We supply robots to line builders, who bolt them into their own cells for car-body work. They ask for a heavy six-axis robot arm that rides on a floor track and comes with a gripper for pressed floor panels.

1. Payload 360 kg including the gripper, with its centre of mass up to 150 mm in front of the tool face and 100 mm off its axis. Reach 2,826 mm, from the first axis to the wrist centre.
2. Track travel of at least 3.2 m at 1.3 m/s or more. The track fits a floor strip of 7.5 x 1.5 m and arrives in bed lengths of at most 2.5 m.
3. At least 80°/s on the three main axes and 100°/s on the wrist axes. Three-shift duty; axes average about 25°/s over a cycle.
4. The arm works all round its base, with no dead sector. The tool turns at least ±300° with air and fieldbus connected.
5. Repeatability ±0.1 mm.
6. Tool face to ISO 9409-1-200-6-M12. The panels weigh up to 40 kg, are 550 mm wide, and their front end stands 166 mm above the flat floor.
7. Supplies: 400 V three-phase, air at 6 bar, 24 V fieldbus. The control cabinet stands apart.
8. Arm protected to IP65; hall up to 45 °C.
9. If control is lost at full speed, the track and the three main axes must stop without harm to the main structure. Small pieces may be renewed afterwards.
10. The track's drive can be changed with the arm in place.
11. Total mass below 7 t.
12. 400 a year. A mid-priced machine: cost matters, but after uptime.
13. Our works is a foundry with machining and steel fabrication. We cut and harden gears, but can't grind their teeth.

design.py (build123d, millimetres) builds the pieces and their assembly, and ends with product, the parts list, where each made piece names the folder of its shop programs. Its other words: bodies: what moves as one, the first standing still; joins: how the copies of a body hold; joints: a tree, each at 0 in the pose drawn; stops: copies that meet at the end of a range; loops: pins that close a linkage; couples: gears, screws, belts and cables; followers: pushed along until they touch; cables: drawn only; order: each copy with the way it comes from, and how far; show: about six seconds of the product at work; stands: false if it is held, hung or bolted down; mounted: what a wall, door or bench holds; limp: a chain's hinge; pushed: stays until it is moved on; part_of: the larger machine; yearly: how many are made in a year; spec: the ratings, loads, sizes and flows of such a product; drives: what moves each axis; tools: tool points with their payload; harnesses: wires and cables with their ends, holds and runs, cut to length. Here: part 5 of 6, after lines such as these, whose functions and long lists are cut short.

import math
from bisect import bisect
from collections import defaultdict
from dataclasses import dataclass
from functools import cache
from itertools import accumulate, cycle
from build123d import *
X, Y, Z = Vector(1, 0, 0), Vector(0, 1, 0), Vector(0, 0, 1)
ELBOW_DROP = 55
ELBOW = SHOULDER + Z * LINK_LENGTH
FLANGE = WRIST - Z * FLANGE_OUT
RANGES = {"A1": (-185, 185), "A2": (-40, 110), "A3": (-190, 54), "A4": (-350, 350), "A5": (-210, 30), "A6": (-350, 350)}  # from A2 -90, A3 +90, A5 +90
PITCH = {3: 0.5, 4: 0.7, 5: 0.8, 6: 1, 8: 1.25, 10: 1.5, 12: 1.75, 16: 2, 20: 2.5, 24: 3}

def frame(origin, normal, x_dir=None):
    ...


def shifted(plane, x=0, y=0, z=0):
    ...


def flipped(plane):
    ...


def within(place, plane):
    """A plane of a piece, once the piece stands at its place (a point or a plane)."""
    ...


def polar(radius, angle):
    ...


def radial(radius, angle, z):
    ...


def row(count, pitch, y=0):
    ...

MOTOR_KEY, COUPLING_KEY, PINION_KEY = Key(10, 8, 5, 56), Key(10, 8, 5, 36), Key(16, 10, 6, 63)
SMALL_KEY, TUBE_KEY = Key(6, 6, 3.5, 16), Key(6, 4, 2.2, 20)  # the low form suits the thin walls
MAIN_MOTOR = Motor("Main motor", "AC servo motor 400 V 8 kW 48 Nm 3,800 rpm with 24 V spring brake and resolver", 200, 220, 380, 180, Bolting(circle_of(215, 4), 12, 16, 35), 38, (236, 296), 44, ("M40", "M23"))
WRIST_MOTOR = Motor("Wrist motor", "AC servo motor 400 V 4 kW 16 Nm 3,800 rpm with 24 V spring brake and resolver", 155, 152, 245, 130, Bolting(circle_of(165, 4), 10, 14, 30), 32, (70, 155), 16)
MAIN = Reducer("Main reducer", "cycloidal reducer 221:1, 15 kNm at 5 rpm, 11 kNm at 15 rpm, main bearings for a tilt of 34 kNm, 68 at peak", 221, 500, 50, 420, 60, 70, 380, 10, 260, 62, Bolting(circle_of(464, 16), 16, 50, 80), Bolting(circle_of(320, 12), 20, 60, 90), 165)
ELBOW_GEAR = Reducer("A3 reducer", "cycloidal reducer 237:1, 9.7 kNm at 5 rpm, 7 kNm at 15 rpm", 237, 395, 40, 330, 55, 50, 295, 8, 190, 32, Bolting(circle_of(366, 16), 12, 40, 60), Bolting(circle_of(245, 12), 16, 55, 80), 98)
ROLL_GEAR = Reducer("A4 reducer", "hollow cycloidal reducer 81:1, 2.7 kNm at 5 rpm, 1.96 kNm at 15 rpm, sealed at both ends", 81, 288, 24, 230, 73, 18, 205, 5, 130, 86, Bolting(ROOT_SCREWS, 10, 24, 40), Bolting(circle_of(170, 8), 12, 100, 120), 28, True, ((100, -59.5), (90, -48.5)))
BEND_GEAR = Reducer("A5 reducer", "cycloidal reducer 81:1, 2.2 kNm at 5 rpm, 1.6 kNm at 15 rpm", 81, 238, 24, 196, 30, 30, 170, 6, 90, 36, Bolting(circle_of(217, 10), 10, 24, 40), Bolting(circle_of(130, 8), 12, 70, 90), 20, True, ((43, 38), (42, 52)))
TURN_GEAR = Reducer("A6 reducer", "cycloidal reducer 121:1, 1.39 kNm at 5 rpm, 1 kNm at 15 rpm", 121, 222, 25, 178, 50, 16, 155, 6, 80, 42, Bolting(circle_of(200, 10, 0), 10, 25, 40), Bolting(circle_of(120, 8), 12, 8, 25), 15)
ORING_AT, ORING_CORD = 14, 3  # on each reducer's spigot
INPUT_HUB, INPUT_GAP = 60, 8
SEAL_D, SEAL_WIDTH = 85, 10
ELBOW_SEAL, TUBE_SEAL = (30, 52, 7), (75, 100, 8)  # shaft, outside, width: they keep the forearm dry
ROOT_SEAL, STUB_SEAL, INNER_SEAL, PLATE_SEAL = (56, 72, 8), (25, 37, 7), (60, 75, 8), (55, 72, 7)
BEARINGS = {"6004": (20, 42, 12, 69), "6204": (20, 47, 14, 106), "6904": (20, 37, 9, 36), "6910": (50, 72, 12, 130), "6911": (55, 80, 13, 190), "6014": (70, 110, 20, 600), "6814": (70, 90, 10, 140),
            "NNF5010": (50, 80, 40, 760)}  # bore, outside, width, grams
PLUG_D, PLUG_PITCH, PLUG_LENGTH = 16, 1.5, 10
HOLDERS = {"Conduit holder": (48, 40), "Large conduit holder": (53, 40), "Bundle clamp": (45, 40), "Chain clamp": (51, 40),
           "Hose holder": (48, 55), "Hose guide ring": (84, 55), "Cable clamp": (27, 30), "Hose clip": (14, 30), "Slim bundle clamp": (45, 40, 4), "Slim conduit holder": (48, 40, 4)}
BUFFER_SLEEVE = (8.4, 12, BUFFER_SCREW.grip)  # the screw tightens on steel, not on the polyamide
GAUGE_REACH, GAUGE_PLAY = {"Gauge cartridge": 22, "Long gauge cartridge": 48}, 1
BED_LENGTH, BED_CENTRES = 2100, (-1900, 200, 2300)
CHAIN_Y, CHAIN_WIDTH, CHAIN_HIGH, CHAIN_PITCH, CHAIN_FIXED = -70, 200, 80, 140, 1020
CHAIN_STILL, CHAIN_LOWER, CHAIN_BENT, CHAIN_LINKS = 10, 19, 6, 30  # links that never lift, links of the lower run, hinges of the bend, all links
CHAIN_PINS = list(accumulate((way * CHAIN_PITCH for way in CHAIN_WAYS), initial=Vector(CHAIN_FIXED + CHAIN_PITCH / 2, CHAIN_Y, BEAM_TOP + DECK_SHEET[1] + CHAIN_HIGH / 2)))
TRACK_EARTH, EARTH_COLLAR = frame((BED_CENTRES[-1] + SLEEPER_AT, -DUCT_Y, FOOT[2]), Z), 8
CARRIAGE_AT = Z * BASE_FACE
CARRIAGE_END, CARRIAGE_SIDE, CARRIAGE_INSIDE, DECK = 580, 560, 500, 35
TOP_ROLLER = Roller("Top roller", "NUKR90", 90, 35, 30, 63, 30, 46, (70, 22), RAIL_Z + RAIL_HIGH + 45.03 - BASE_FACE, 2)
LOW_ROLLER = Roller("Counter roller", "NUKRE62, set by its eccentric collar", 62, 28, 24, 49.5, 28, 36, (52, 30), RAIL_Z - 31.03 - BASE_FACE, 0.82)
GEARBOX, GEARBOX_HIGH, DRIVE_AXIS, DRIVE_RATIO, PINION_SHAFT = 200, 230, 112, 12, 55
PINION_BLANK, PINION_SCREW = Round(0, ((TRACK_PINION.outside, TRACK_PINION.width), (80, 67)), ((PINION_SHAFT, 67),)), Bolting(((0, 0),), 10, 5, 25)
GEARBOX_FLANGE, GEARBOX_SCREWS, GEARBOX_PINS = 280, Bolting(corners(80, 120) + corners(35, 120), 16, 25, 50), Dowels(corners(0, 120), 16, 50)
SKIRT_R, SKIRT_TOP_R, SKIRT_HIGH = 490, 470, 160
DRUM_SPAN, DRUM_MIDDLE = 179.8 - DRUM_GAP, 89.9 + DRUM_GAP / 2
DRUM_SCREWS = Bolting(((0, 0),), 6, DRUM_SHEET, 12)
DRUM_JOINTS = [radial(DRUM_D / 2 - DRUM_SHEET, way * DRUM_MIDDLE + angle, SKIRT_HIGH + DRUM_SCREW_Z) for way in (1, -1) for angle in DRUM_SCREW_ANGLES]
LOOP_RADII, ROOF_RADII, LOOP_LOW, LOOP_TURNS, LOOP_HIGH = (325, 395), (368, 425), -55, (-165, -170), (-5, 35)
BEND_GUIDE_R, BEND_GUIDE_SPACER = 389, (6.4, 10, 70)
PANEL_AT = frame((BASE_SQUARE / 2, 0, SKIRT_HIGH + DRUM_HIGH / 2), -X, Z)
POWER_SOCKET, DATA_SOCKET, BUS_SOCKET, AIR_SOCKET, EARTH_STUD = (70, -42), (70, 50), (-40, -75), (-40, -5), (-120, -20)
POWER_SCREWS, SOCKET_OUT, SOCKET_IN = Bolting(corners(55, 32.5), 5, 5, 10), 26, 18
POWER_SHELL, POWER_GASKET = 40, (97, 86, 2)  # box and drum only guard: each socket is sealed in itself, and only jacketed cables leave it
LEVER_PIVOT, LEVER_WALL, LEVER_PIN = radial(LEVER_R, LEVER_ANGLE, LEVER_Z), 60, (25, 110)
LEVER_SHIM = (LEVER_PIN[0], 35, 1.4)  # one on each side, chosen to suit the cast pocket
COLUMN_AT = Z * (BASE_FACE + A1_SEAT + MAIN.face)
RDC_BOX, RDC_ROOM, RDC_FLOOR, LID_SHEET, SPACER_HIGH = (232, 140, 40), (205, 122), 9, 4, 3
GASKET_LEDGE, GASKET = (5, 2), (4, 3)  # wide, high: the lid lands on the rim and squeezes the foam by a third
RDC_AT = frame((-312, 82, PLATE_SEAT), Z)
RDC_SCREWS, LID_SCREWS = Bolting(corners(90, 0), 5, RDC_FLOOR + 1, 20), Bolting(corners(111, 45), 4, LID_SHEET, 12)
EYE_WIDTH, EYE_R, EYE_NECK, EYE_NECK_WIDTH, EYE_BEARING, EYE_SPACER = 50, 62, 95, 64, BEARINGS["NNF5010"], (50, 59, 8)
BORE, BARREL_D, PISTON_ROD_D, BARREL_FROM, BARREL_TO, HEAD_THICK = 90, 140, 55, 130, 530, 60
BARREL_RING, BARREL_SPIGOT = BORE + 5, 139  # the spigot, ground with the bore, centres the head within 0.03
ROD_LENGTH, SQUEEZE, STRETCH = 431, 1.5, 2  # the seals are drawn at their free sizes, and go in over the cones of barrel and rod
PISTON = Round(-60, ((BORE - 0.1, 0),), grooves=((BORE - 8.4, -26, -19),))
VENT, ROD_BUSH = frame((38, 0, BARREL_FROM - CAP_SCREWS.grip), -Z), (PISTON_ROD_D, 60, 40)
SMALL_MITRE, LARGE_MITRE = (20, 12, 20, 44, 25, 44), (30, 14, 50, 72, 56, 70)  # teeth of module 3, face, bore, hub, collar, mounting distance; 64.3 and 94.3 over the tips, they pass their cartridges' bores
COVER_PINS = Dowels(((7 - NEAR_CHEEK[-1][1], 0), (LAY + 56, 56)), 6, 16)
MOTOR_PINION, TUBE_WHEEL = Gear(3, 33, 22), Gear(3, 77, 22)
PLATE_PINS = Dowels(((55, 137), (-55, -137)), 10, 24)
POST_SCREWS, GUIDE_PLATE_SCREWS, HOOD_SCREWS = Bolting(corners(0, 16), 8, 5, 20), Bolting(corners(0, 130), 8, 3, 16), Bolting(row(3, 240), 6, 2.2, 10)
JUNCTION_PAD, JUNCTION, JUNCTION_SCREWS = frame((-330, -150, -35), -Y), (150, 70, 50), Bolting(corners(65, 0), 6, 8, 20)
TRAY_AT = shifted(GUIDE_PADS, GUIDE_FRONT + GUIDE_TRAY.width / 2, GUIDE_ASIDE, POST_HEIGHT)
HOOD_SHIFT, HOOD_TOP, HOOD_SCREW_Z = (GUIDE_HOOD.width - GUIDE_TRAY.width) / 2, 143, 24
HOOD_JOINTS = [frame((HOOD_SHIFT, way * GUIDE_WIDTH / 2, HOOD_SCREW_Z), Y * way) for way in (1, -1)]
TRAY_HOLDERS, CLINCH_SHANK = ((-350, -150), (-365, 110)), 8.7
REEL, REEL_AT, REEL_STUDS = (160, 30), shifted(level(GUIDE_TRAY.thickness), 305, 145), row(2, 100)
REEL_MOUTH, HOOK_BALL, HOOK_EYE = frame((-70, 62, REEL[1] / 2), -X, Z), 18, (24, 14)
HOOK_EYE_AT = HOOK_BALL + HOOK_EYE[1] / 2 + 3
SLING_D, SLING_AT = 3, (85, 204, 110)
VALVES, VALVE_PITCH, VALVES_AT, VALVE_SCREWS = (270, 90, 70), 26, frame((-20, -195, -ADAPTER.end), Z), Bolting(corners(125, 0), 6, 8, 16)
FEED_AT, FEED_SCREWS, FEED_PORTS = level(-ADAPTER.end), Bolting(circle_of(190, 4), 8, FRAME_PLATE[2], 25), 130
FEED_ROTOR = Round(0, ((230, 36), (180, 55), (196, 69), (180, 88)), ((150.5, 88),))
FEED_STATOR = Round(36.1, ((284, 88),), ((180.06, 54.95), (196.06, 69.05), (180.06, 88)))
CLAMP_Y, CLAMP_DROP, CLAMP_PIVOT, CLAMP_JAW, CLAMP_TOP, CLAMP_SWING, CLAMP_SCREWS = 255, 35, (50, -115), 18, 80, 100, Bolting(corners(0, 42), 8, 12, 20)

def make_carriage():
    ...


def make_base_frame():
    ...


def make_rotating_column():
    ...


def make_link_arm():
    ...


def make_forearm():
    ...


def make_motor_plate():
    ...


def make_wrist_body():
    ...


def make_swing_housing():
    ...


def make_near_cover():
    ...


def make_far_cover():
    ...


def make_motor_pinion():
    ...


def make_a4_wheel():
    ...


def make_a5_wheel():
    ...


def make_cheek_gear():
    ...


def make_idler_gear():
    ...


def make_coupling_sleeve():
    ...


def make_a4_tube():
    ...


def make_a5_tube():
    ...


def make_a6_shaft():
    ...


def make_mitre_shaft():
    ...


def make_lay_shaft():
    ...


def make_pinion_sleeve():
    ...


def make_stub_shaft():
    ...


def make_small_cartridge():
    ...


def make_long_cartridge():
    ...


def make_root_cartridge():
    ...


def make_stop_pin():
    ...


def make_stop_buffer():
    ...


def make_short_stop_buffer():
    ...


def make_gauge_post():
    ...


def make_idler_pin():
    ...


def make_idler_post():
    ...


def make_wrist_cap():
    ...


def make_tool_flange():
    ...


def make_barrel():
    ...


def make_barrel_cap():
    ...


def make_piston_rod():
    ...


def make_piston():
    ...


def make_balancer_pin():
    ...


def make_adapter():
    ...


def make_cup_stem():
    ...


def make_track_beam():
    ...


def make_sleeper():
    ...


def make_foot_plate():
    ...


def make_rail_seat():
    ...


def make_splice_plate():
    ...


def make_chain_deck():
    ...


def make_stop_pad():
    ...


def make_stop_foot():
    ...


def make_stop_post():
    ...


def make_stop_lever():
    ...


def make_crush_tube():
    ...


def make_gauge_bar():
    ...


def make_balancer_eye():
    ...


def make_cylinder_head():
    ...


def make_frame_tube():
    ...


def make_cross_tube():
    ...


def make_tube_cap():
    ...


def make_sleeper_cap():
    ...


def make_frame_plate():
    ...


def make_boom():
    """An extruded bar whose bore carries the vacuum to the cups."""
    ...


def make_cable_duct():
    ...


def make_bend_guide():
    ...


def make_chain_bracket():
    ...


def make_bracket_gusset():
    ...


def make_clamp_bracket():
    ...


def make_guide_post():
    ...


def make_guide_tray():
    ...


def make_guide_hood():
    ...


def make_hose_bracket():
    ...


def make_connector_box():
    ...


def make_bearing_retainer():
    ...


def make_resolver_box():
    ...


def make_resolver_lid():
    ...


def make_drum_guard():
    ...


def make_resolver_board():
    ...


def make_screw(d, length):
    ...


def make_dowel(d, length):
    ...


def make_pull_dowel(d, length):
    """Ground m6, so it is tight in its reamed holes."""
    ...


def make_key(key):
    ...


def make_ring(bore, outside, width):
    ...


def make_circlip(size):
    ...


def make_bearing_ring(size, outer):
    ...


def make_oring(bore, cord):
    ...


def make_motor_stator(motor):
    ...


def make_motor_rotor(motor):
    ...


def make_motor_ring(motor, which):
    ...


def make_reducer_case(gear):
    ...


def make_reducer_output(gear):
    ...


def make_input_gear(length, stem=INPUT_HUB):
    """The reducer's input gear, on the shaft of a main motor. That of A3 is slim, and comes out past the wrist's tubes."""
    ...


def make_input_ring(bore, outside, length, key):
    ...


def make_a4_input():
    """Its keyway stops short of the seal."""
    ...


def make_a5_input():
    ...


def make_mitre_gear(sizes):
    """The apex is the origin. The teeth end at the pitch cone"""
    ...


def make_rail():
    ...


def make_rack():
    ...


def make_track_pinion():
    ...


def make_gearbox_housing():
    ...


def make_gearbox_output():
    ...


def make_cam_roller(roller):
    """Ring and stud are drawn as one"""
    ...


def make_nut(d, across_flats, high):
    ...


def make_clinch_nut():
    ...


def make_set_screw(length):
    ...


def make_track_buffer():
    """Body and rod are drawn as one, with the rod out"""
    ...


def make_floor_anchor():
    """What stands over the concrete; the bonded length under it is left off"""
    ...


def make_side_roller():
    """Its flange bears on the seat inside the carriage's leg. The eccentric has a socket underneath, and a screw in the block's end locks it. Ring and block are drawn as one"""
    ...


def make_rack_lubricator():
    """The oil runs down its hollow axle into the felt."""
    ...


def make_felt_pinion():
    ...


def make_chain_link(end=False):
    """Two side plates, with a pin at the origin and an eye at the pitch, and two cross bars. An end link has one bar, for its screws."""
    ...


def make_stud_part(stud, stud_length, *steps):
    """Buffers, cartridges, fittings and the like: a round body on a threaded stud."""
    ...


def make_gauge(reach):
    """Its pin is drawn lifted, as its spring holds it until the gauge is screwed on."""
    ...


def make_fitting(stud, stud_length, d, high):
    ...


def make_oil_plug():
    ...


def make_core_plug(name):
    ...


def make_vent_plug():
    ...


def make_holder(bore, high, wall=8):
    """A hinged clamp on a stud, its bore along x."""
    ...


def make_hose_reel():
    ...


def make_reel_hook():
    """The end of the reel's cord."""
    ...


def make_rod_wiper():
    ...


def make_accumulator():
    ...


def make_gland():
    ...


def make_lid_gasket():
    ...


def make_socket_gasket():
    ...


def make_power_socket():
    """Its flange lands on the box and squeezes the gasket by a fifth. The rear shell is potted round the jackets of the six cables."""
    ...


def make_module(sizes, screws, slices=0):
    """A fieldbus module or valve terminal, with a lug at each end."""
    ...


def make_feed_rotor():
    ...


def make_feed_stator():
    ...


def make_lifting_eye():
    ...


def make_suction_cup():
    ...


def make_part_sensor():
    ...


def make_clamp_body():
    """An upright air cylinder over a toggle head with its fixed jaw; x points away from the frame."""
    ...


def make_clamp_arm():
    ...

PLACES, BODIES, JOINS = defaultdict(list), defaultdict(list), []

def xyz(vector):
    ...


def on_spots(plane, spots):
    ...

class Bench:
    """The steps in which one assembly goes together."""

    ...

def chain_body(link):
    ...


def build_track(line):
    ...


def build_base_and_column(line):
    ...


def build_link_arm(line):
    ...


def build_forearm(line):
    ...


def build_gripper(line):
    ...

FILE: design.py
def close_covers(line):
    rdc, tray = within(COLUMN_AT, RDC_AT), within(ELBOW, TRAY_AT)
    line.put("Lid gasket", "column", rdc.offset(RDC_BOX[2] - GASKET_LEDGE[1]), path=[Z * 5, X * -400])
    line.put("Resolver lid", "column", rdc.offset(RDC_BOX[2]), path=[Z * 5, X * -400])
    line.screw(LID_SCREWS, "column", rdc.offset(RDC_BOX[2]), then=[X * -500])
    line.put("Guide hood", "forearm", flipped(shifted(tray, HOOD_SHIFT, 0, HOOD_TOP)), tray.z_dir, 200)
    line.screw(HOOD_SCREWS, "forearm", *(within(tray, joint) for joint in HOOD_JOINTS))
    for way in (1, -1):
        line.put("Drum guard", "carriage", frame(CARRIAGE_AT + Z * SKIRT_HIGH, Z, polar(1, way * DRUM_MIDDLE)), path=[Vector(*polar(40, way * DRUM_MIDDLE), 0), Y * way * 500])
    line.screw(DRUM_SCREWS, "carriage", *(within(CARRIAGE_AT, joint) for joint in DRUM_JOINTS))


ARM_LINE = frame(ELBOW - Z * ELBOW_DROP, X)
BUMPER_REACH = CARRIAGE_END + 12
BASE_EARTH = within(within(CARRIAGE_AT, PANEL_AT), frame(EARTH_STUD, -Z))
MOTORS, HOLDS, CLAMPS, LINE = {}, {}, {}, Bench()
for stage in (build_track, build_base_and_column, build_link_arm, build_forearm, build_gripper, close_covers):
    stage(LINE)

# ================================================================ Wiring
# The controller stands in a cabinet of its own, with the fuses, the seven drives, the brake outputs and the emergency stop that cuts them.
# Rail, source            Load                       Way
# 400 V 32 A, drives 1-3  A1, A2, A3 motors          motor cable, Motor socket, robot cable set
# 400 V 10 A, drives 4-6  A4, A5, A6 motors          the same
# 400 V 32 A, drive 7     track motor                its own cable through the chain
# Protective earth        each motor, base, bed      a core of each motor's cable; 16 mm2 to the two earth studs
# 24 V 1.2 A each         seven brakes               two cores of each motor's cable
# 7 V 8 kHz, board        A1 to A6 resolvers         robot cable set, Resolver board J1 to J6
# 7 V 8 kHz, drive 7      track resolver             its own cable through the chain
# 1 mA, board or drive 7  seven Pt1000 in windings   two cores of each resolver's cable
# 24 V 0.6 A, RS-485      Resolver board J7          data cable, Signal socket 1, robot cable set
# 24 V 1 A, fieldbus      valves, two part sensors   bus cable, Signal socket 2, tool supply, Junction module, wrist hose, feed-through
# Air, 6 bar              four clamps, six cups      Air union, the same way, Valve terminal and its ejectors
# The currents are those of the standstill torques; peaks of a second reach 92 A (wrist 22 A).
# Eighteen loaded cores lie together, so those of the main motors are 10 mm2 and those of the wrist 2.5. The 10 mm2 is sized for 23 A and has still to be worked out for 32.
MOTOR_CORES = (("U", "brown"), ("V", "black"), ("W", "grey"), ("PE", "green-yellow"), ("BRAKE_P", "red 0.75 mm2"), ("BRAKE_N", "blue 0.75 mm2"))
SIGNAL_COLOURS = ("brown", "blue", "white", "green", "yellow", "pink", "grey", "red")
CONTROLLER_NETS, BUS_NETS = ("+24V", "GND", "DATA_A", "DATA_B"), ("TOOL_24V", "TOOL_0V", "BUS_A", "BUS_B")
SOCKET_AXES = ("A6", "A5", "A4", "A3", "A2", "A1", None)


def resolver_nets(axis):
    bridge = (int(axis[1]) + 1) // 2
    return f"EXC{bridge}_P", f"EXC{bridge}_N", f"COS_{axis}", "MID", f"SIN_{axis}", "MID", f"TEMP_{axis}", "GND"


def cable_end(on, by, at, out, **more):
    return {"on": on, "by": by, "at": xyz(at), "out": xyz(out), **{key: xyz(v) if isinstance(v, (Vector, tuple)) else v for key, v in more.items()}}


def motor_ends(axis, *exits):
    motor, case, copies = MOTORS[axis]
    return {f"{axis} {name}": cable_end(copies[0], plug, shifted(case, motor.across / 2 + motor.socket_height, 0, -z).origin, case.x_dir, keyed="label and length", **({"exit": way} if way else {}))
            for (name, plug), z, way in zip((("power", f"{motor.plugs[0]} 6"), ("resolver", f"{motor.plugs[1]} 12")), motor.sockets, exits)}


def panel_ends(outside, *names):
    panel = within(CARRIAGE_AT, PANEL_AT)
    sockets = {"motors": ("Motor socket-1", POWER_SOCKET, "heavy-duty 36"), "data": ("Signal socket-1", DATA_SOCKET, "M23 12"),
               "bus": ("Signal socket-2", BUS_SOCKET, "M23 12"), "air": ("Air union-1", AIR_SOCKET, "fitting")}
    return {name: cable_end(on, plug, shifted(panel, *spot, -SOCKET_OUT).origin, X, row=Y, amps=40, keyed="coding pin") if outside
            else cable_end(on, "fitting" if name == "air" else "lead", shifted(panel, *spot, POWER_SHELL if name == "motors" else SOCKET_IN).origin, -X, row=Z) for name in names for on, spot, plug in [sockets[name]]}


def earth_end(stud, face, out):
    return cable_end(stud, "ring M8", face.offset(EARTH_COLLAR).origin, out, row=face.z_dir)


def motor_cores(axis, first=0, last=0, heavy=""):
    amps, size = (32, heavy) if MOTORS[axis][0] is MAIN_MOTOR else (10, "")
    return [[f"{axis}_{core}", str(first + k + 1), str(last + k + 1), colour + size * (k < 4), amps if k < 3 else 1.2 * (k > 3)] for k, (core, colour) in enumerate(MOTOR_CORES)]


def motor_cable(axis, start, first=0):
    size, d = (10, 17.5) if MOTORS[axis][0] is MAIN_MOTOR else (2.5, 11)
    return {"kind": f"6x{size} screened robot cable", "d": d, "from": start, "to": f"{axis} power", "cores": motor_cores(axis, first)}


def signal_cable(start, end, nets):
    return {"kind": f"{len(nets)}x{0.25 if len(nets) > 4 else 0.34} screened robot cable", "d": 6.8 if len(nets) > 4 else 6.1, "from": start, "to": end,
            "cores": [[net, str(k + 1), str(k + 1), SIGNAL_COLOURS[k], 1 if len(nets) < 6 and k < 2 else 0.05] for k, net in enumerate(nets)]}


def hose(start, end, d=12):
    return {"kind": f"blue PU hose {d}x{round(0.7 * d)}", "d": d, "from": start, "to": end}


def run(*via, **more):
    return {"via": [xyz(v) if isinstance(v, (Vector, tuple)) else v for v in via], **more}


def breakout(at, along):
    return {"at": xyz(at), "along": xyz(Vector(along).normalized())}


def harness(name, after, ends, runs, cables, **breakouts):
    holds = {v: HOLDS[v] for way in runs for v in way["via"] if isinstance(v, str) and v in HOLDS}
    return {"name": name, "after": after, "ends": ends, "holds": {**holds, **breakouts}, "runs": runs, "cables": cables}


def conduit_runs(k, drum, shoulder, elbow, drum_cover="conduit 36", arm_cover="conduit 36"):
    """One of the two cable ways: a rolling loop in the drum for A1, a loop round A2, and a bow over the end of A3."""
    r, roof, low, high = LOOP_RADII[k - 1], ROOF_RADII[k - 1], *(HOLDS[f"drum {side} {k}"]["at"][2] for side in ("floor", "roof"))
    bend, turn, out = (high - low) / 2, LOOP_TURNS[k - 1], 70 * (k - 1)
    loop = [*((*polar(r, angle), low) for angle in range(LOOP_LOW - 25, turn - 1, -25)),
            *((*polar((r + roof) / 2, turn - math.degrees(x / r)), low + bend + z) for x, z in (polar(bend, angle) for angle in (-45, 0, 45))),
            *((*polar(roof, angle), high) for angle in range(turn, LOOP_HIGH[0] - 20, 27))]
    span = round(roof * math.radians(LOOP_HIGH[1] - LOOP_HIGH[0]))
    return [run(f"drum floor {k}", drum, *loop, f"drum roof {k}", span, (*polar(roof, sum(LOOP_HIGH) / 2), high), f"roof end {k}", cover=drum_cover)] + [run(*via, cover=arm_cover) for via in (
        (f"column {k}", shoulder, (-380, 420 + out, 1440), (-590 - out, 480 + out, 1620), (-630 - out, 480 + out, 1830), (-500 - out, 470, 2100), f"link {k}"),
        (f"link {k}", 160, f"link {k + 2}"),
        (f"link {k + 2}", elbow, (-480 - out, 500, 2680), (-600 - out, 560, 2930), (-740 - out, 460, 3130), (-775 - out, 220, 3190), f"forearm {k}"))]


def track_harnesses():
    chain = [CHAIN_PINS[k] for k in (CHAIN_STILL, *range(CHAIN_LOWER, CHAIN_LOWER + CHAIN_BENT))]
    ends = {"controller": {"by": "open", "at": [BED_CENTRES[-1] + BED_LENGTH / 2, CHAIN_Y, CHAIN_PINS[0].Z - 15], "out": [-1, 0, 0]}, **motor_ends("track", Z, Z), **panel_ends(True, "motors", "data", "bus", "air")}
    ends["earth"] = earth_end("Earth stud-2", BASE_EARTH, -Z)
    ends["motors"]["exit"] = ends["data"]["exit"] = ends["bus"]["exit"] = [0, 0, -1]
    runs = [run("controller", 2275, "chain track 1", cover="grey sleeve"), run("chain track 1", 4180, *chain, "chain carriage 1", chain=True, cover="grey sleeve"),
            run("chain carriage 1", 820, (-590, -150, 890), (-490, -340, 830), (-390, -465, 790), "foot 1", cover="grey sleeve"),
            run("chain carriage 1", 580, (-600, -10, 925), (-600, 70, 830), "track power"),
            run("chain carriage 1", 550, (-640, -10, 925), (-660, 70, 840), "track resolver"),
            run("foot 1", 505, (0, -530, 790), "foot 2", cover="grey sleeve"), run("foot 2", 555, (450, -440, 790), (580, -280, 790), "rear", cover="grey sleeve"),
            run("rear", 390, (595, -45, 930), "motors"), run("rear", 470, (605, 40, 930), "data"), run("rear", 250, "bus"), run("rear", 415, (650, -40, 900), (660, -10, 1000), "air"),
            run("rear", 240, "earth")]
    trunk = {"kind": "36x2.5 screened robot cable", "d": 33, "from": "controller", "to": "motors", "cores": [core for k, axis in enumerate(RANGES) for core in motor_cores(axis, 6 * k, 6 * k, " 10 mm2")]}
    cables = [trunk, motor_cable("track", "controller"), signal_cable("controller", "track resolver", [f"TRACK_{pin}" for pin in ("R1", "R2", "S1", "S3", "S2", "S4", "T1", "T2")]),
              signal_cable("controller", "data", CONTROLLER_NETS), signal_cable("controller", "bus", BUS_NETS), hose("controller", "air")]
    for pin, core in enumerate((core for cable in cables for core in cable.get("cores", ())), 1):
        core[1] = str(pin)
    cable_set = harness("Track cables", "Air union-1", ends, runs, cables, rear=breakout((600, -170, 805), (0, 1, 0.3)))
    floor = {"controller": {**ends["controller"], "at": xyz(TRACK_EARTH.origin + Vector(200, 0, EARTH_COLLAR))}, "earth": earth_end("Earth stud-1", TRACK_EARTH, X)}
    bond = harness("Bed earth", "Earth stud-1", floor, [run("controller", 195, "earth")], [])
    return [{**loom, "wires": [["PE", f"controller.{first}", "earth.1", "16 mm2 green-yellow flex"]]} for loom, first in ((cable_set, pin + 1), (bond, 1))]


def robot_harness():
    ends = {**panel_ends(False, "motors", "data"), **motor_ends("A1", -Z, (-0.8, 0, -0.6)), **motor_ends("A2", -Z, -Z), **motor_ends("A3", Z, Z),
            **motor_ends("A4", (-0.6, 0, -0.8), (-0.6, 0, -0.8)), **motor_ends("A5", (-0.6, 0, 0.8), (-0.6, 0, 0.8)), **motor_ends("A6", -X, (-0.8, 0, 0.6))}
    runs = [run("motors", 198, (415, -75, 1130), "inlet", cover="ties"), run("data", 285, (450, 20, 1125), (430, -60, 1095), "inlet"), run("inlet", 295, (275, -205, 935), "drum floor 1", cover="sleeve"),
            *conduit_runs(1, 2240, 1285, 1400, "shrink", "conduit 40"),
            run("roof end 1", 360, (185, 315, 1255), (90, 345, 1280), "deck", cover="sleeve"), run("deck", 195, "column 1", cover="conduit 40"), run("deck", 203, (-70, 295, 1375), "fan", cover="ties"),
            run("deck", 350, (-45, 300, 1410), (-20, 200, 1480), "A1 power"), run("deck", 435, (-70, 310, 1420), (-80, 200, 1540), "A1 resolver"),
            run("fan", 675, (-215, 160, 1400), (-245, 70, 1432), (-255, -10, 1435), (-275, -170, 1470), "pod", cover="sleeve"), run("pod", 124, "A2 power"), run("pod", 155, "A2 resolver"),
            run("forearm 1", 415, (-740, -130, 3195), (-620, -200, 3205), "elbow", cover="sleeve"),
            run("elbow", 370, (-400, -260, 3200), (-330, -370, 3150), "A3 power"), run("elbow", 425, (-410, -280, 3215), (-330, -430, 3160), "A3 resolver"),
            run("elbow", 375, (-380, -205, 3170), (-345, -195, 3070), "tail 1", cover="sleeve"),
            *(run("tail 1", length, f"{axis} power") for axis, length in (("A4", 245), ("A5", 245), ("A6", 160))),
            *(run("tail 1", length, (-100, -175, z), f"{axis} resolver") for axis, length, z in (("A4", 315, 3065), ("A5", 315, 2915), ("A6", 275, 3030)))]
    cables = [motor_cable(axis, "motors", 6 * k) for k, axis in enumerate(RANGES)]
    for k, axis in enumerate(SOCKET_AXES, 1):
        ends[f"J{k}"] = {"board": "Resolver board-1", "ref": f"J{k}", "fitted_in_place": True, "keyed": "each faces its own gland"}
        runs += [run("fan", 353 - 30 * k, Vector(HOLDS[f"gland {k}"]["at"]) + Vector(20, 85 - 4 * k, 0), f"gland {k}", 57, f"J{k}")]
        cables.append(signal_cable(f"J{k}", f"{axis} resolver", resolver_nets(axis)) if axis else signal_cable("data", f"J{k}", CONTROLLER_NETS))
    return harness("Robot cable set", "Junction module-1", ends, runs, cables, inlet=breakout((355, -140, 1065), (-0.45, -0.5, -0.75)), deck=breakout((10, 345, 1335), (-1, 0, 0.6)),
                   fan=breakout((-150, 245, 1362), (-1, -0.3, -0.1)), pod=breakout((-315, -300, 1600), (0, -0.3, 1)), elbow=breakout((-500, -205, 3205), X))


def tool_harnesses():
    junction = within(ELBOW, JUNCTION_PAD).offset(JUNCTION[2] / 2).origin
    valves = FLANGE + VALVES_AT.origin + X * (VALVES[0] / 2 - 20)
    ports = lambda way: {f"junction {name}": cable_end("Junction module-1", by, junction + X * x + way * JUNCTION[1] / 2, way) for name, by, x in (("bus", "M12 4", -20), ("air", "fitting", 20))}
    supply = harness("Tool supply", "Guide tray-1", {**panel_ends(False, "bus", "air"), **ports(Z)}, [
        run("bus", 190, "inlet"), run("air", 245, (440, -50, 1020), "inlet"), run("inlet", 240, "drum floor 2", cover="conduit 36"), *conduit_runs(2, 2610, 1380, 1310),
        run("roof end 2", 555, (235, 345, 1255), (110, 385, 1270), (0, 385, 1340), "column 2", cover="conduit 36"),
        run("forearm 2", 240, (-850, -130, 3165), "junction bus"), run("forearm 2", 275, (-825, -130, 3155), "junction air")],
        [signal_cable("bus", "junction bus", BUS_NETS), hose("air", "junction air")], inlet=breakout((385, -170, 960), (-0.5, -0.8, -0.4)))
    tray = within(ELBOW, TRAY_AT).offset(3 + HOLDERS["Hose holder"][1])
    loop = [shifted(tray, x, y).origin for x, y in ((0, -160), *((185 + x, y) for x, y in (polar(165, angle) for angle in range(-90, 91, 45))), (-50, 140), TRAY_HOLDERS[1])]
    feed = within(FLANGE, FEED_AT)
    inlets = {name: cable_end("Feed-through stator-1", by, shifted(feed, *polar(FEED_PORTS, angle), FEED_STATOR.end).origin, Z) for name, by, angle in (("bus", "M12 4", 135), ("air", "fitting", 148))}
    wrist = harness("Wrist hose", "Hose holder-2", {**ports(-Z), **inlets}, [
        run("junction bus", 150, "pair"), run("junction air", 230, (-850, -175, 2890), "pair"),
        run("pair", 785, (-1090, -175, 2960), (-1115, -170, 3150), (-1020, -178, 3315), "tray 1", cover="blue sleeve"),
        run("tray 1", 2820, *loop, (-1000, 170, 3300), (-1170, 340, 3100), (-1280, 330, 2880), (-1400, 210, 2775), "tool 1", cover="conduit 36"),
        run("tool 1", 172, "bus"), run("tool 1", 227, "air")],
        [signal_cable("junction bus", "bus", BUS_NETS), hose("junction air", "air")], pair=breakout((-970, -175, 2885), -X))
    links = [harness(f"Valve {name}", "@gripper", {"feed": cable_end("Feed-through rotor-1", by, outlet.origin, outlet.z_dir), "valves": cable_end("Valve terminal-1", by, valves + Z * z, X)}, [run("feed", length, "valves")], [cable])
             for name, by, angle, z, length, cable in (("bus", "M12 4", -10, 60, 225, signal_cable("feed", "valves", BUS_NETS)), ("air", "fitting", -30, 32, 195, hose("feed", "valves")))
             for outlet in [within(feed, radial(FEED_ROTOR.outer[0][0] / 2, angle, 18))]]
    return supply, wrist, *links


def hose_sling():
    """From the reel's hook round the wrist hose and back."""
    tray = within(ELBOW, TRAY_AT)
    eye = within(within(tray, REEL_AT), REEL_MOUTH).offset(HOOK_EYE_AT + HOOK_EYE[1] / 2 - SLING_D / 2).origin
    groove = within(tray, frame(SLING_AT, X, Z))
    turn = [shifted(groove, *polar(HOLDERS["Hose holder"][0] / 2 + SLING_D / 2, angle)).origin for angle in range(-135, 136, 45)]
    points = [eye - Y * SLING_D * 2, *turn[::-1], eye + Y * SLING_D * 2]
    ways = [after - before for before, after in zip([eye, *points], [*points[1:], eye])]
    return {"d": SLING_D, "finish": "black plastic", "through": [["forearm", xyz(point), xyz(way.normalized())] for point, way in zip(points, ways)]}


def gripper_harnesses():
    """From the top of the valve terminal, port by port: two hoses to each clamp, vacuum to each boom, a cable to each sensor."""
    def clamp(k):
        return cable_end(f"Clamp body-{k}", "fitting", shifted(CLAMPS[f"clamp {k}"], CLAMP_PIVOT[0], 0, CLAMP_TOP).origin, Z, row=X, pitch=16), [hose("valves", "unit", 6)] * 2

    def boom(k):
        return cable_end(f"Push-in fitting-{k}", "fitting", PLACES["Push-in fitting"][k - 1].position - X * 22, -X), [hose("valves", "unit", 8)]

    def sensor(k):
        return cable_end(f"Part sensor-{k}", "M12 4", PLACES["Part sensor"][k - 1].position + Vector(40, 0, 15), Z), [signal_cable("valves", "unit", (*BUS_NETS[:2], f"PART_{k}"))]

    lines = ((clamp(1), 325, (-150, -185, -5), (-225, -110, -70), "frame 1", 360, (-255, 130, -70), (-305, 235, -75)), (boom(2), 730, (-125, -210, 0), (-290, -60, -90), (-360, 170, -200)),
             (boom(1), 575, (-105, -215, 0), (-330, -190, -110), (-360, -190, -240)), (clamp(2), 420, (-80, -230, -5), (-285, -255, -50)),
             (clamp(3), 660, (35, -230, -5), (240, -300, -50), (380, -340, -200)), (sensor(1), 565, (90, -265, -35), (260, -235, -90), (430, -190, -170)),
             (sensor(2), 735, (130, -245, -35), (290, -60, -95), (420, 160, -170)), (clamp(4), 345, (105, -185, -5), (172, -90, -55), "frame 2", 565, (200, 160, -90), (310, 290, -110), (385, 338, -220)))
    for k, (((end, cables), *way), (x, _)) in enumerate(zip(lines, row(len(lines), VALVE_PITCH)), 1):
        port = cable_end("Valve terminal-1", end["by"], FLANGE + VALVES_AT.origin + Vector(x, 0, VALVES[2]), Z, row=Y, pitch=16, keyed="label", **({"exit": (0.7, -0.7, 0)} if "cores" in cables[0] else {}))
        yield harness(f"Gripper line {k}", "@gripper", {"valves": port, "unit": end}, [run("valves", *(FLANGE + Vector(v) if isinstance(v, tuple) else v for v in way), "unit")], cables)


HARNESSES = [*track_harnesses(), robot_harness(), *tool_harnesses(), *gripper_harnesses()]


def placed(name, piece):
    return [place * piece for place in PLACES[name]]


if __name__ == "__main__":
    assembly = Compound(children=[
        *placed("Track beam", make_track_beam()),  # Track beam
        *placed("Sleeper", make_sleeper()),  # Sleeper
        *placed("Sleeper cap", make_sleeper_cap()),  # Sleeper cap
        *placed("Foot plate", make_foot_plate()),  # Foot plate
        *placed("Rail seat", make_rail_seat()),  # Rail seat
        *placed("Chain deck", make_chain_deck()),  # Chain deck
        *placed("Stop pad", make_stop_pad()),  # Stop pad
        *placed("Floor anchor", make_floor_anchor()),  # Floor anchor
        *placed("Cable duct", make_cable_duct()),  # Cable duct
        *placed("Splice plate", make_splice_plate()),  # Splice plate
        *placed("Earth stud", make_stud_part(8, 13, (16, EARTH_COLLAR), (8, EARTH_COLLAR + 11))),  # Earth stud
        *placed("Rack", make_rack()),  # Rack
        *placed("Rail", make_rail()),  # Rail
        *placed("Carriage", make_carriage()),  # Carriage
        *placed("Side roller", make_side_roller()),  # Side roller
        *placed("Rack lubricator", make_rack_lubricator()),  # Rack lubricator
        *placed("Felt pinion", make_felt_pinion()),  # Felt pinion
        *placed("Top roller", make_cam_roller(TOP_ROLLER)),  # Top roller
        *placed("Top roller nut", make_nut(TOP_ROLLER.stud, TOP_ROLLER.nut, 15)),  # Top roller nut
        *placed("Counter roller", make_cam_roller(LOW_ROLLER)),  # Counter roller
        *placed("Counter roller nut", make_nut(LOW_ROLLER.stud, LOW_ROLLER.nut, 12)),  # Counter roller nut
        *placed("Stop foot", make_stop_foot()),  # Stop foot
        *placed("Stop post", make_stop_post()),  # Stop post
        *placed("Track buffer", make_track_buffer()),  # Track buffer
        *placed("Track gearbox housing", make_gearbox_housing()),  # Track gearbox housing
        *placed("Track gearbox output", make_gearbox_output()),  # Track gearbox output
        *placed("Gearbox pin", make_pull_dowel(GEARBOX_PINS.d, GEARBOX_PINS.length)),  # Gearbox pin
        *placed("Key 16x10x63", make_key(PINION_KEY)),  # Key 16x10x63
        *placed("Track pinion", make_track_pinion()),  # Track pinion
        *placed("Pinion washer", make_ring(11, 70, PINION_SCREW.grip)),  # Pinion washer
        *placed("Main motor stator", make_motor_stator(MAIN_MOTOR)),  # Main motor stator
        *placed("Main motor rotor", make_motor_rotor(MAIN_MOTOR)),  # Main motor rotor
        *placed("Main motor brake", make_motor_ring(MAIN_MOTOR, 1)),  # Main motor brake
        *placed("Main motor resolver", make_motor_ring(MAIN_MOTOR, 2)),  # Main motor resolver
        *placed("Key 10x8x56", make_key(MOTOR_KEY)),  # Key 10x8x56
        *placed("Track gearbox input", make_input_gear(90)),  # Track gearbox input
        *placed("Chain bracket", make_chain_bracket()),  # Chain bracket
        *placed("Bracket gusset", make_bracket_gusset()),  # Bracket gusset
        *placed("Energy chain end", make_chain_link(end=True)),  # Energy chain end
        *placed("Energy chain link", make_chain_link()),  # Energy chain link
        *placed("Conduit holder", make_holder(*HOLDERS["Conduit holder"])),  # Conduit holder
        *placed("Large conduit holder", make_holder(*HOLDERS["Large conduit holder"])),  # Large conduit holder
        *placed("Bundle clamp", make_holder(*HOLDERS["Bundle clamp"])),  # Bundle clamp
        *placed("Slim bundle clamp", make_holder(*HOLDERS["Slim bundle clamp"])),  # Slim bundle clamp
        *placed("Slim conduit holder", make_holder(*HOLDERS["Slim conduit holder"])),  # Slim conduit holder
        *placed("Bend guide spacer", make_ring(*BEND_GUIDE_SPACER)),  # Bend guide spacer
        *placed("Bend guide", make_bend_guide()),  # Bend guide
        *placed("Chain clamp", make_holder(*HOLDERS["Chain clamp"])),  # Chain clamp
        *placed("Nut M8", make_nut(8, 13, 6.8)),  # Nut M8
        *placed("Base pin", make_dowel(20, 50)),  # Base pin
        *placed("Base frame", make_base_frame()),  # Base frame
        *placed("Stop lever", make_stop_lever()),  # Stop lever
        *placed("Crush tube", make_crush_tube()),  # Crush tube
        *placed("Lever shim", make_ring(*LEVER_SHIM)),  # Lever shim
        *placed("Lever pin", make_pull_dowel(*LEVER_PIN)),  # Lever pin
        *placed("Oil plug", make_oil_plug()),  # Oil plug
        *placed("Vent plug", make_vent_plug()),  # Vent plug
        *placed("Connector box", make_connector_box()),  # Connector box
        *placed("Socket gasket", make_socket_gasket()),  # Socket gasket
        *placed("Motor socket", make_power_socket()),  # Motor socket
        *placed("Signal socket", make_stud_part(20, SOCKET_IN, (28, SOCKET_OUT))),  # Signal socket
        *placed("Air union", make_fitting(20, SOCKET_IN, 24, SOCKET_OUT)),  # Air union
        *placed("Main reducer case", make_reducer_case(MAIN)),  # Main reducer case
        *placed("Main reducer output", make_reducer_output(MAIN)),  # Main reducer output
        *placed("Main reducer O-ring", make_oring(MAIN.spigot - 5, ORING_CORD)),  # Main reducer O-ring
        *placed("Gauge cartridge", make_gauge(GAUGE_REACH["Gauge cartridge"])),  # Gauge cartridge
        *placed("Long gauge cartridge", make_gauge(GAUGE_REACH["Long gauge cartridge"])),  # Long gauge cartridge
        *placed("Rotating column", make_rotating_column()),  # Rotating column
        *placed("Input seal", make_ring(INPUT_HUB, SEAL_D, SEAL_WIDTH)),  # Input seal
        *placed("Resolver box", make_resolver_box()),  # Resolver box
        *placed("Cable gland", make_gland()),  # Cable gland
        *placed("Board spacer", make_ring(3.2, 6, SPACER_HIGH)),  # Board spacer
        *placed("Resolver board", make_resolver_board()),  # Resolver board
        *placed("Sealing washer", make_ring(5.7, 10, 1)),  # Sealing washer
        *placed("Main reducer input gear", make_input_gear(170)),  # Main reducer input gear
        *placed("Link arm", make_link_arm()),  # Link arm
        *placed("Core hole plug", make_core_plug("Core hole plug")),  # Core hole plug
        *placed("Large core hole plug", make_core_plug("Large core hole plug")),  # Large core hole plug
        *placed("Stop pin", make_stop_pin()),  # Stop pin
        *placed("Stop buffer", make_stop_buffer()),  # Stop buffer
        *placed("Short stop buffer", make_short_stop_buffer()),  # Short stop buffer
        *placed("Buffer sleeve", make_ring(*BUFFER_SLEEVE)),  # Buffer sleeve
        *placed("Gauge post", make_gauge_post()),  # Gauge post
        *placed("Gauge bar", make_gauge_bar()),  # Gauge bar
        *placed("Piston rod", make_piston_rod()),  # Piston rod
        *placed("Piston", make_piston()),  # Piston
        *placed("Piston seal", make_ring(PISTON.grooves[0][0] - STRETCH, BORE + SQUEEZE, 5)),  # Piston seal
        *placed("Cylinder head", make_cylinder_head()),  # Cylinder head
        *placed("Rod bush", make_ring(*ROD_BUSH)),  # Rod bush
        *placed("Rod seal", make_ring(PISTON_ROD_D - SQUEEZE, PISTON_ROD_D + 10, 7)),  # Rod seal
        *placed("Rod wiper", make_rod_wiper()),  # Rod wiper
        *placed("Pressure plug", make_oil_plug()),  # Pressure plug
        *placed("Burst disc", make_stud_part(PLUG_D, PLUG_LENGTH, (22, 16))),  # Burst disc
        *placed("Filling coupling", make_stud_part(PLUG_D, PLUG_LENGTH, (22, 9), (18, 30))),  # Filling coupling
        *placed("Accumulator", make_accumulator()),  # Accumulator
        *placed("Barrel", make_barrel()),  # Barrel
        *placed("Barrel O-ring", make_oring(BARREL_RING, ORING_CORD)),  # Barrel O-ring
        *placed("Barrel cap", make_barrel_cap()),  # Barrel cap
        *placed("Breather", make_stud_part(5, 5, (8, 5))),  # Breather
        *placed("Balancer eye", make_balancer_eye()),  # Balancer eye
        *placed("Bearing NNF5010 inner ring", make_bearing_ring("NNF5010", outer=False)),  # Bearing NNF5010 inner ring
        *placed("Bearing NNF5010 outer ring", make_bearing_ring("NNF5010", outer=True)),  # Bearing NNF5010 outer ring
        *placed("Eye spacer", make_ring(*EYE_SPACER)),  # Eye spacer
        *placed("Grease nipple", make_stud_part(6, 5.5, (8, 3), (4, 5), (6.5, 9))),  # Grease nipple
        *placed("Balancer pin", make_balancer_pin()),  # Balancer pin
        *placed("Forearm", make_forearm()),  # Forearm
        *placed("Elbow seal", make_ring(*ELBOW_SEAL)),  # Elbow seal
        *placed("A3 reducer case", make_reducer_case(ELBOW_GEAR)),  # A3 reducer case
        *placed("A3 reducer output", make_reducer_output(ELBOW_GEAR)),  # A3 reducer output
        *placed("A3 reducer O-ring", make_oring(ELBOW_GEAR.spigot - 5, ORING_CORD)),  # A3 reducer O-ring
        *placed("A3 reducer input gear", make_input_gear(350, ELBOW_SEAL[0])),  # A3 reducer input gear
        *placed("Wrist body", make_wrist_body()),  # Wrist body
        *placed("Wrist buffer", make_stud_part(8, 10, (30, 5))),  # Wrist buffer
        *placed("Root cartridge", make_root_cartridge()),  # Root cartridge
        *placed("Root seal", make_ring(*ROOT_SEAL)),  # Root seal
        *placed("Bearing 6910 inner ring", make_bearing_ring("6910", outer=False)),  # Bearing 6910 inner ring
        *placed("Bearing 6910 outer ring", make_bearing_ring("6910", outer=True)),  # Bearing 6910 outer ring
        *placed("Pinion sleeve", make_pinion_sleeve()),  # Pinion sleeve
        *placed("Key 6x4x20", make_key(TUBE_KEY)),  # Key 6x4x20
        *placed("Key 6x6x16", make_key(SMALL_KEY)),  # Key 6x6x16
        *placed("Large mitre gear", make_mitre_gear(LARGE_MITRE)),  # Large mitre gear
        *placed("Bearing 6904 inner ring", make_bearing_ring("6904", outer=False)),  # Bearing 6904 inner ring
        *placed("Bearing 6904 outer ring", make_bearing_ring("6904", outer=True)),  # Bearing 6904 outer ring
        *placed("Stub shaft", make_stub_shaft()),  # Stub shaft
        *placed("Stub seal", make_ring(*STUB_SEAL)),  # Stub seal
        *placed("Key 10x8x36", make_key(COUPLING_KEY)),  # Key 10x8x36
        *placed("Small mitre gear", make_mitre_gear(SMALL_MITRE)),  # Small mitre gear
        *placed("Long cartridge", make_long_cartridge()),  # Long cartridge
        *placed("Lay shaft", make_lay_shaft()),  # Lay shaft
        *placed("Swing housing", make_swing_housing()),  # Swing housing
        *placed("Bearing 6014 inner ring", make_bearing_ring("6014", outer=False)),  # Bearing 6014 inner ring
        *placed("Bearing 6014 outer ring", make_bearing_ring("6014", outer=True)),  # Bearing 6014 outer ring
        *placed("Swing seal", make_ring(70, 110, 8)),  # Swing seal
        *placed("Small cartridge", make_small_cartridge()),  # Small cartridge
        *placed("Bearing 6004 inner ring", make_bearing_ring("6004", outer=False)),  # Bearing 6004 inner ring
        *placed("Bearing 6004 outer ring", make_bearing_ring("6004", outer=True)),  # Bearing 6004 outer ring
        *placed("Mitre shaft", make_mitre_shaft()),  # Mitre shaft
        *placed("A6 reducer input gear", make_input_ring(20, 40, 20, SMALL_KEY)),  # A6 reducer input gear
        *placed("A6 reducer case", make_reducer_case(TURN_GEAR)),  # A6 reducer case
        *placed("A6 reducer output", make_reducer_output(TURN_GEAR)),  # A6 reducer output
        *placed("A6 reducer O-ring", make_oring(TURN_GEAR.spigot - 5, ORING_CORD)),  # A6 reducer O-ring
        *placed("Tool flange", make_tool_flange()),  # Tool flange
        *placed("A5 reducer case", make_reducer_case(BEND_GEAR)),  # A5 reducer case
        *placed("A5 reducer output", make_reducer_output(BEND_GEAR)),  # A5 reducer output
        *placed("A5 reducer O-ring", make_oring(BEND_GEAR.spigot - 5, ORING_CORD)),  # A5 reducer O-ring
        *placed("A5 reducer input shaft", make_a5_input()),  # A5 reducer input shaft
        *placed("Cheek gear", make_cheek_gear()),  # Cheek gear
        *placed("Idler pin", make_idler_pin()),  # Idler pin
        *placed("Idler post", make_idler_post()),  # Idler post
        *placed("Idler gear", make_idler_gear()),  # Idler gear
        *placed("Bearing 6204 inner ring", make_bearing_ring("6204", outer=False)),  # Bearing 6204 inner ring
        *placed("Bearing 6204 outer ring", make_bearing_ring("6204", outer=True)),  # Bearing 6204 outer ring
        *placed("Far cover", make_far_cover()),  # Far cover
        *placed("Near cover", make_near_cover()),  # Near cover
        *placed("Cover pin", make_dowel(COVER_PINS.d, COVER_PINS.length)),  # Cover pin
        *placed("Wrist cap", make_wrist_cap()),  # Wrist cap
        *placed("A4 reducer case", make_reducer_case(ROLL_GEAR)),  # A4 reducer case
        *placed("A4 reducer output", make_reducer_output(ROLL_GEAR)),  # A4 reducer output
        *placed("A4 reducer O-ring", make_oring(ROLL_GEAR.spigot - 5, ORING_CORD)),  # A4 reducer O-ring
        *placed("A6 shaft", make_a6_shaft()),  # A6 shaft
        *placed("Coupling sleeve", make_coupling_sleeve()),  # Coupling sleeve
        *placed("Set screw M6x6", make_set_screw(6)),  # Set screw M6x6
        *placed("A5 tube", make_a5_tube()),  # A5 tube
        *placed("A4 tube", make_a4_tube()),  # A4 tube
        *placed("Bearing 6814 inner ring", make_bearing_ring("6814", outer=False)),  # Bearing 6814 inner ring
        *placed("Bearing 6814 outer ring", make_bearing_ring("6814", outer=True)),  # Bearing 6814 outer ring
        *placed("A4 reducer input gear", make_a4_input()),  # A4 reducer input gear
        *placed("Tube seal", make_ring(*TUBE_SEAL)),  # Tube seal
        *placed("Inner tube seal", make_ring(*INNER_SEAL)),  # Inner tube seal
        *placed("Bearing retainer", make_bearing_retainer()),  # Bearing retainer
        *placed("A4 wheel", make_a4_wheel()),  # A4 wheel
        *placed("Circlip 70", make_circlip(70)),  # Circlip 70
        *placed("A5 wheel", make_a5_wheel()),  # A5 wheel
        *placed("Circlip 55", make_circlip(55)),  # Circlip 55
        *placed("Motor plate", make_motor_plate()),  # Motor plate
        *placed("Plate pin", make_dowel(PLATE_PINS.d, PLATE_PINS.length)),  # Plate pin
        *placed("Plate seal", make_ring(*PLATE_SEAL)),  # Plate seal
        *placed("Bearing 6911 inner ring", make_bearing_ring("6911", outer=False)),  # Bearing 6911 inner ring
        *placed("Bearing 6911 outer ring", make_bearing_ring("6911", outer=True)),  # Bearing 6911 outer ring
        *placed("Wrist motor stator", make_motor_stator(WRIST_MOTOR)),  # Wrist motor stator
        *placed("Wrist motor rotor", make_motor_rotor(WRIST_MOTOR)),  # Wrist motor rotor
        *placed("Wrist motor brake", make_motor_ring(WRIST_MOTOR, 1)),  # Wrist motor brake
        *placed("Wrist motor resolver", make_motor_ring(WRIST_MOTOR, 2)),  # Wrist motor resolver
        *placed("Motor pinion", make_motor_pinion()),  # Motor pinion
        *placed("Set screw M6x12", make_set_screw(12)),  # Set screw M6x12
        *placed("Cable clamp", make_holder(*HOLDERS["Cable clamp"])),  # Cable clamp
        *placed("Junction module", make_module(JUNCTION, JUNCTION_SCREWS)),  # Junction module
        *placed("Guide post", make_guide_post()),  # Guide post
        *placed("Guide tray", make_guide_tray()),  # Guide tray
        *placed("Clinch nut", make_clinch_nut()),  # Clinch nut
        *placed("Hose holder", make_holder(*HOLDERS["Hose holder"])),  # Hose holder
        *placed("Hose guide ring", make_holder(*HOLDERS["Hose guide ring"])),  # Hose guide ring
        *placed("Hose reel", make_hose_reel()),  # Hose reel
        *placed("Reel hook", make_reel_hook()),  # Reel hook
        *placed("Tool pin", make_dowel(12, 30)),  # Tool pin
        *placed("Adapter", make_adapter()),  # Adapter
        *placed("Frame tube", make_frame_tube()),  # Frame tube
        *placed("Cross tube", make_cross_tube()),  # Cross tube
        *placed("Tube cap", make_tube_cap()),  # Tube cap
        *placed("Frame plate", make_frame_plate()),  # Frame plate
        *placed("Boom", make_boom()),  # Boom
        *placed("Cup stem", make_cup_stem()),  # Cup stem
        *placed("Suction cup", make_suction_cup()),  # Suction cup
        *placed("Push-in fitting", make_fitting(12, 12, 18, 22)),  # Push-in fitting
        *placed("Part sensor", make_part_sensor()),  # Part sensor
        *placed("Clamp bracket", make_clamp_bracket()),  # Clamp bracket
        *placed("Clamp body", make_clamp_body()),  # Clamp body
        *placed("Clamp arm", make_clamp_arm()),  # Clamp arm
        *placed("Valve terminal", make_module(VALVES, VALVE_SCREWS, 7)),  # Valve terminal
        *placed("Feed-through rotor", make_feed_rotor()),  # Feed-through rotor
        *placed("Feed-through stator", make_feed_stator()),  # Feed-through stator
        *placed("Lifting eye", make_lifting_eye()),  # Lifting eye
        *placed("Hose clip", make_holder(*HOLDERS["Hose clip"])),  # Hose clip
        *placed("Hose bracket", make_hose_bracket()),  # Hose bracket
        *placed("Lid gasket", make_lid_gasket()),  # Lid gasket
        *placed("Resolver lid", make_resolver_lid()),  # Resolver lid
        *placed("Guide hood", make_guide_hood()),  # Guide hood
        *placed("Drum guard", make_drum_guard()),  # Drum guard
        *placed("Screw M3x8", make_screw(3, 8)),  # Screw M3x8
        *placed("Screw M4x12", make_screw(4, 12)),  # Screw M4x12
        *placed("Screw M5x10", make_screw(5, 10)),  # Screw M5x10
        *placed("Screw M5x20", make_screw(5, 20)),  # Screw M5x20
        *placed("Screw M6x10", make_screw(6, 10)),  # Screw M6x10
        *placed("Screw M6x12", make_screw(6, 12)),  # Screw M6x12
        *placed("Screw M6x16", make_screw(6, 16)),  # Screw M6x16
        *placed("Screw M6x20", make_screw(6, 20)),  # Screw M6x20
        *placed("Screw M6x25", make_screw(6, 25)),  # Screw M6x25
        *placed("Screw M6x35", make_screw(6, 35)),  # Screw M6x35

        *placed("Screw M6x90", make_screw(6, 90)),  # Screw M6x90
        *placed("Screw M8x16", make_screw(8, 16)),  # Screw M8x16
        *placed("Screw M8x20", make_screw(8, 20)),  # Screw M8x20
        *placed("Screw M8x25", make_screw(8, 25)),  # Screw M8x25
        *placed("Screw M8x50", make_screw(8, 50)),  # Screw M8x50
        *placed("Screw M10x25", make_screw(10, 25)),  # Screw M10x25
        *placed("Screw M10x30", make_screw(10, 30)),  # Screw M10x30
        *placed("Screw M10x40", make_screw(10, 40)),  # Screw M10x40
        *placed("Screw M10x45", make_screw(10, 45)),  # Screw M10x45
        *placed("Screw M10x80", make_screw(10, 80)),  # Screw M10x80
        *placed("Screw M12x25", make_screw(12, 25)),  # Screw M12x25
        *placed("Screw M12x35", make_screw(12, 35)),  # Screw M12x35
        *placed("Screw M12x40", make_screw(12, 40)),  # Screw M12x40
        *placed("Screw M12x60", make_screw(12, 60)),  # Screw M12x60
        *placed("Screw M12x90", make_screw(12, 90)),  # Screw M12x90
        *placed("Screw M12x120", make_screw(12, 120)),  # Screw M12x120
        *placed("Screw M16x25", make_screw(16, 25)),  # Screw M16x25
        *placed("Screw M16x50", make_screw(16, 50)),  # Screw M16x50
        *placed("Screw M16x80", make_screw(16, 80)),  # Screw M16x80
        *placed("Screw M16x150", make_screw(16, 150)),  # Screw M16x150
        *placed("Screw M20x55", make_screw(20, 55)),  # Screw M20x55
        *placed("Screw M20x90", make_screw(20, 90)),  # Screw M20x90
        *placed("Screw M24x75", make_screw(24, 75)),  # Screw M24x75
    ])

# ================================================================ The product
ORANGE, BLACK, TEAL, DARK = "#f4601e paint", "#1d1d1f paint", "#137a8c paint", "#34373a paint"


def made(name, material, finish, *threads):
    return name, {"folder": name.lower().replace(" ", "_"), "material": material, "finish": finish, **({"threads": list(threads)} if threads else {})}


def bought(name, what, grams=None, finish="steel", *threads, **more):
    return name, {"bought": what, "finish": finish, **({"grams": round(grams)} if grams else {}), **({"threads": list(threads)} if threads else {}), **more}


def stud(d, start, end=0, pitch=None, male=True):
    return {"male": male, "d": d, "pitch": pitch or PITCH[d], "from": [0, 0, end], "to": [0, 0, start]}


def nuts(*holes):
    return [{"male": False, "d": h.d, "pitch": h.pitch, "from": xyz(spot.origin), "to": xyz(spot.offset(-h.depth).origin)} for h in holes for spot in on_spots(h.face, h.spots)]


def hinge(name, on, moves, at, axis):
    return {"name": name, "type": "hinge", "on": on, "moves": moves, "at": xyz(at), "axis": xyz(axis), **({"range": list(RANGES[name])} if name in RANGES else {})}


def couple(follows, drive, ratio, follower, driver, unit=False):
    return {"follows": follows, "drive": drive, "ratio": ratio, "between": [follower, driver], **({"unit": True} if unit else {})}


def drive(axis, rated, peak, speed, **more):
    return {"joint": axis, "by": MOTORS[axis][2][:2], "rated": rated, "peak": peak, "speed": speed, "brake": True, **more}


def clamps(angle):
    return dict.fromkeys(CLAMPS, angle)


def chain_bend(link, rolled):
    return 180 / CHAIN_BENT * (0 <= link + rolled - CHAIN_LOWER < CHAIN_BENT)


def ride(start, end, rolled):
    steps = []
    for k, links in enumerate(rolled):
        share = (1 - math.cos(math.pi * (k + 1) / len(rolled))) / 2
        arm = {axis: round(start.get(axis, 0) * (1 - share) + end.get(axis, 0) * share, 1) for axis in RANGES}
        chain = {chain_body(link): chain_bend(link, links) - chain_bend(link, 0) for link in CHAIN_HINGES[:-3] if not 0 < link - CHAIN_LOWER < 3}
        steps.append({"move": {"track": 2 * CHAIN_PITCH * links, **arm, **chain}, "seconds": 0.45, "steady": True})
    return steps


CHAIN_HINGES = range(CHAIN_STILL, CHAIN_LINKS - 1)
OVER_STAND, AT_STAND = {"A1": 80, "A2": 30, "A3": 5, "A5": -35, "A6": 45}, {"A2": 58, "A3": 4, "A5": -62}
OFFERED = {"A1": -40, "A2": 25, "A3": -40, "A4": 60, "A5": -45, "A6": -45}
SPUR_RATIO = -TUBE_WHEEL.teeth / MOTOR_PINION.teeth
TRACK_GEARBOX, RACK_SET = f"bevel gearbox with planetary stage {DRIVE_RATIO}:1, 600 Nm rated, 1,200 Nm peak", "ground rack and pinion set, pitch 12.5"
SMALL_SET, LARGE_SET = (f"mitre gearbox set 1:1, hardened and lapped, module 3, {sizes[0]} teeth" for sizes in (SMALL_MITRE, LARGE_MITRE))
OILER = "automatic rack lubricator 125 ml on an M12 stud, with axle and felt pinion, pitch 12.5"
CLAMP = "pneumatic toggle clamp cylinder, bore 40, 6 bar, 120 Nm"
SPRING_REEL = "spring reel 60 N with 1.2 m of steel cord, ball stop and eye"
FEED_THROUGH = "hollow rotary feed-through: slip ring 4 x 24 V 2 A, one air way 6 bar"
BEARING_KINDS = {"NNF5010": "sealed, regreasable double-row cylindrical roller"}
SIZE_OF = lambda size: f"BEARING {size}" if size in ("6004", "6204") else "{} bearing {} {}x{}x{}".format(BEARING_KINDS.get(size, "deep-groove ball"), size, *BEARINGS[size])

product = {
    "name": "Six-axis heavy-payload robot on a floor track",
    "yearly": 400,
    "pieces": dict([
        *(made(name, "ductile iron", ORANGE) for name in ("Carriage", "Base frame", "Rotating column", "Link arm", "Forearm", "Motor plate", "Wrist body", "Swing housing")),
        *(made(name, "aluminium A356", ORANGE) for name in ("Near cover", "Far cover")),
        *(made(name, "mild steel S235", DARK) for name in ("Track beam", "Sleeper", "Sleeper cap", "Splice plate", "Foot plate", "Rail seat", "Chain deck", "Stop pad", "Stop foot", "Stop post")),
        *(made(name, "mild steel S235", TEAL) for name in ("Frame tube", "Cross tube", "Tube cap", "Frame plate")),
        *(made(name, "steel DC01", BLACK) for name in ("Drum guard", "Guide tray", "Guide hood")),
        *(made(name, "mild steel S235", BLACK) for name in ("Connector box", "Resolver lid")), made("Resolver box", "aluminium 6061-T6", BLACK),
        *(made(name, "mild steel S235", "zinc steel") for name in ("Chain bracket", "Bracket gusset", "Hose bracket", "Clamp bracket", "Bend guide")),
        made("Guide post", "mild steel S235", ORANGE), made("Cable duct", "galvanised steel DX51D", "zinc steel"),
        *(made(name, "case-hardening steel 16MnCr5", "steel") for name in ("Motor pinion", "A4 wheel", "A5 wheel", "Cheek gear", "Idler gear")),
        *(made(name, "alloy steel 42CrMo4", "steel") for name in ("A6 shaft", "Mitre shaft", "Lay shaft", "Pinion sleeve", "Stub shaft", "Coupling sleeve", "Idler pin", "Idler post", "Tool flange", "Balancer pin")),
        made("Bearing retainer", "structural steel S355", "steel"), made("Crush tube", "structural steel S355", BLACK), made("Stop pin", "alloy steel 42CrMo4", ORANGE),
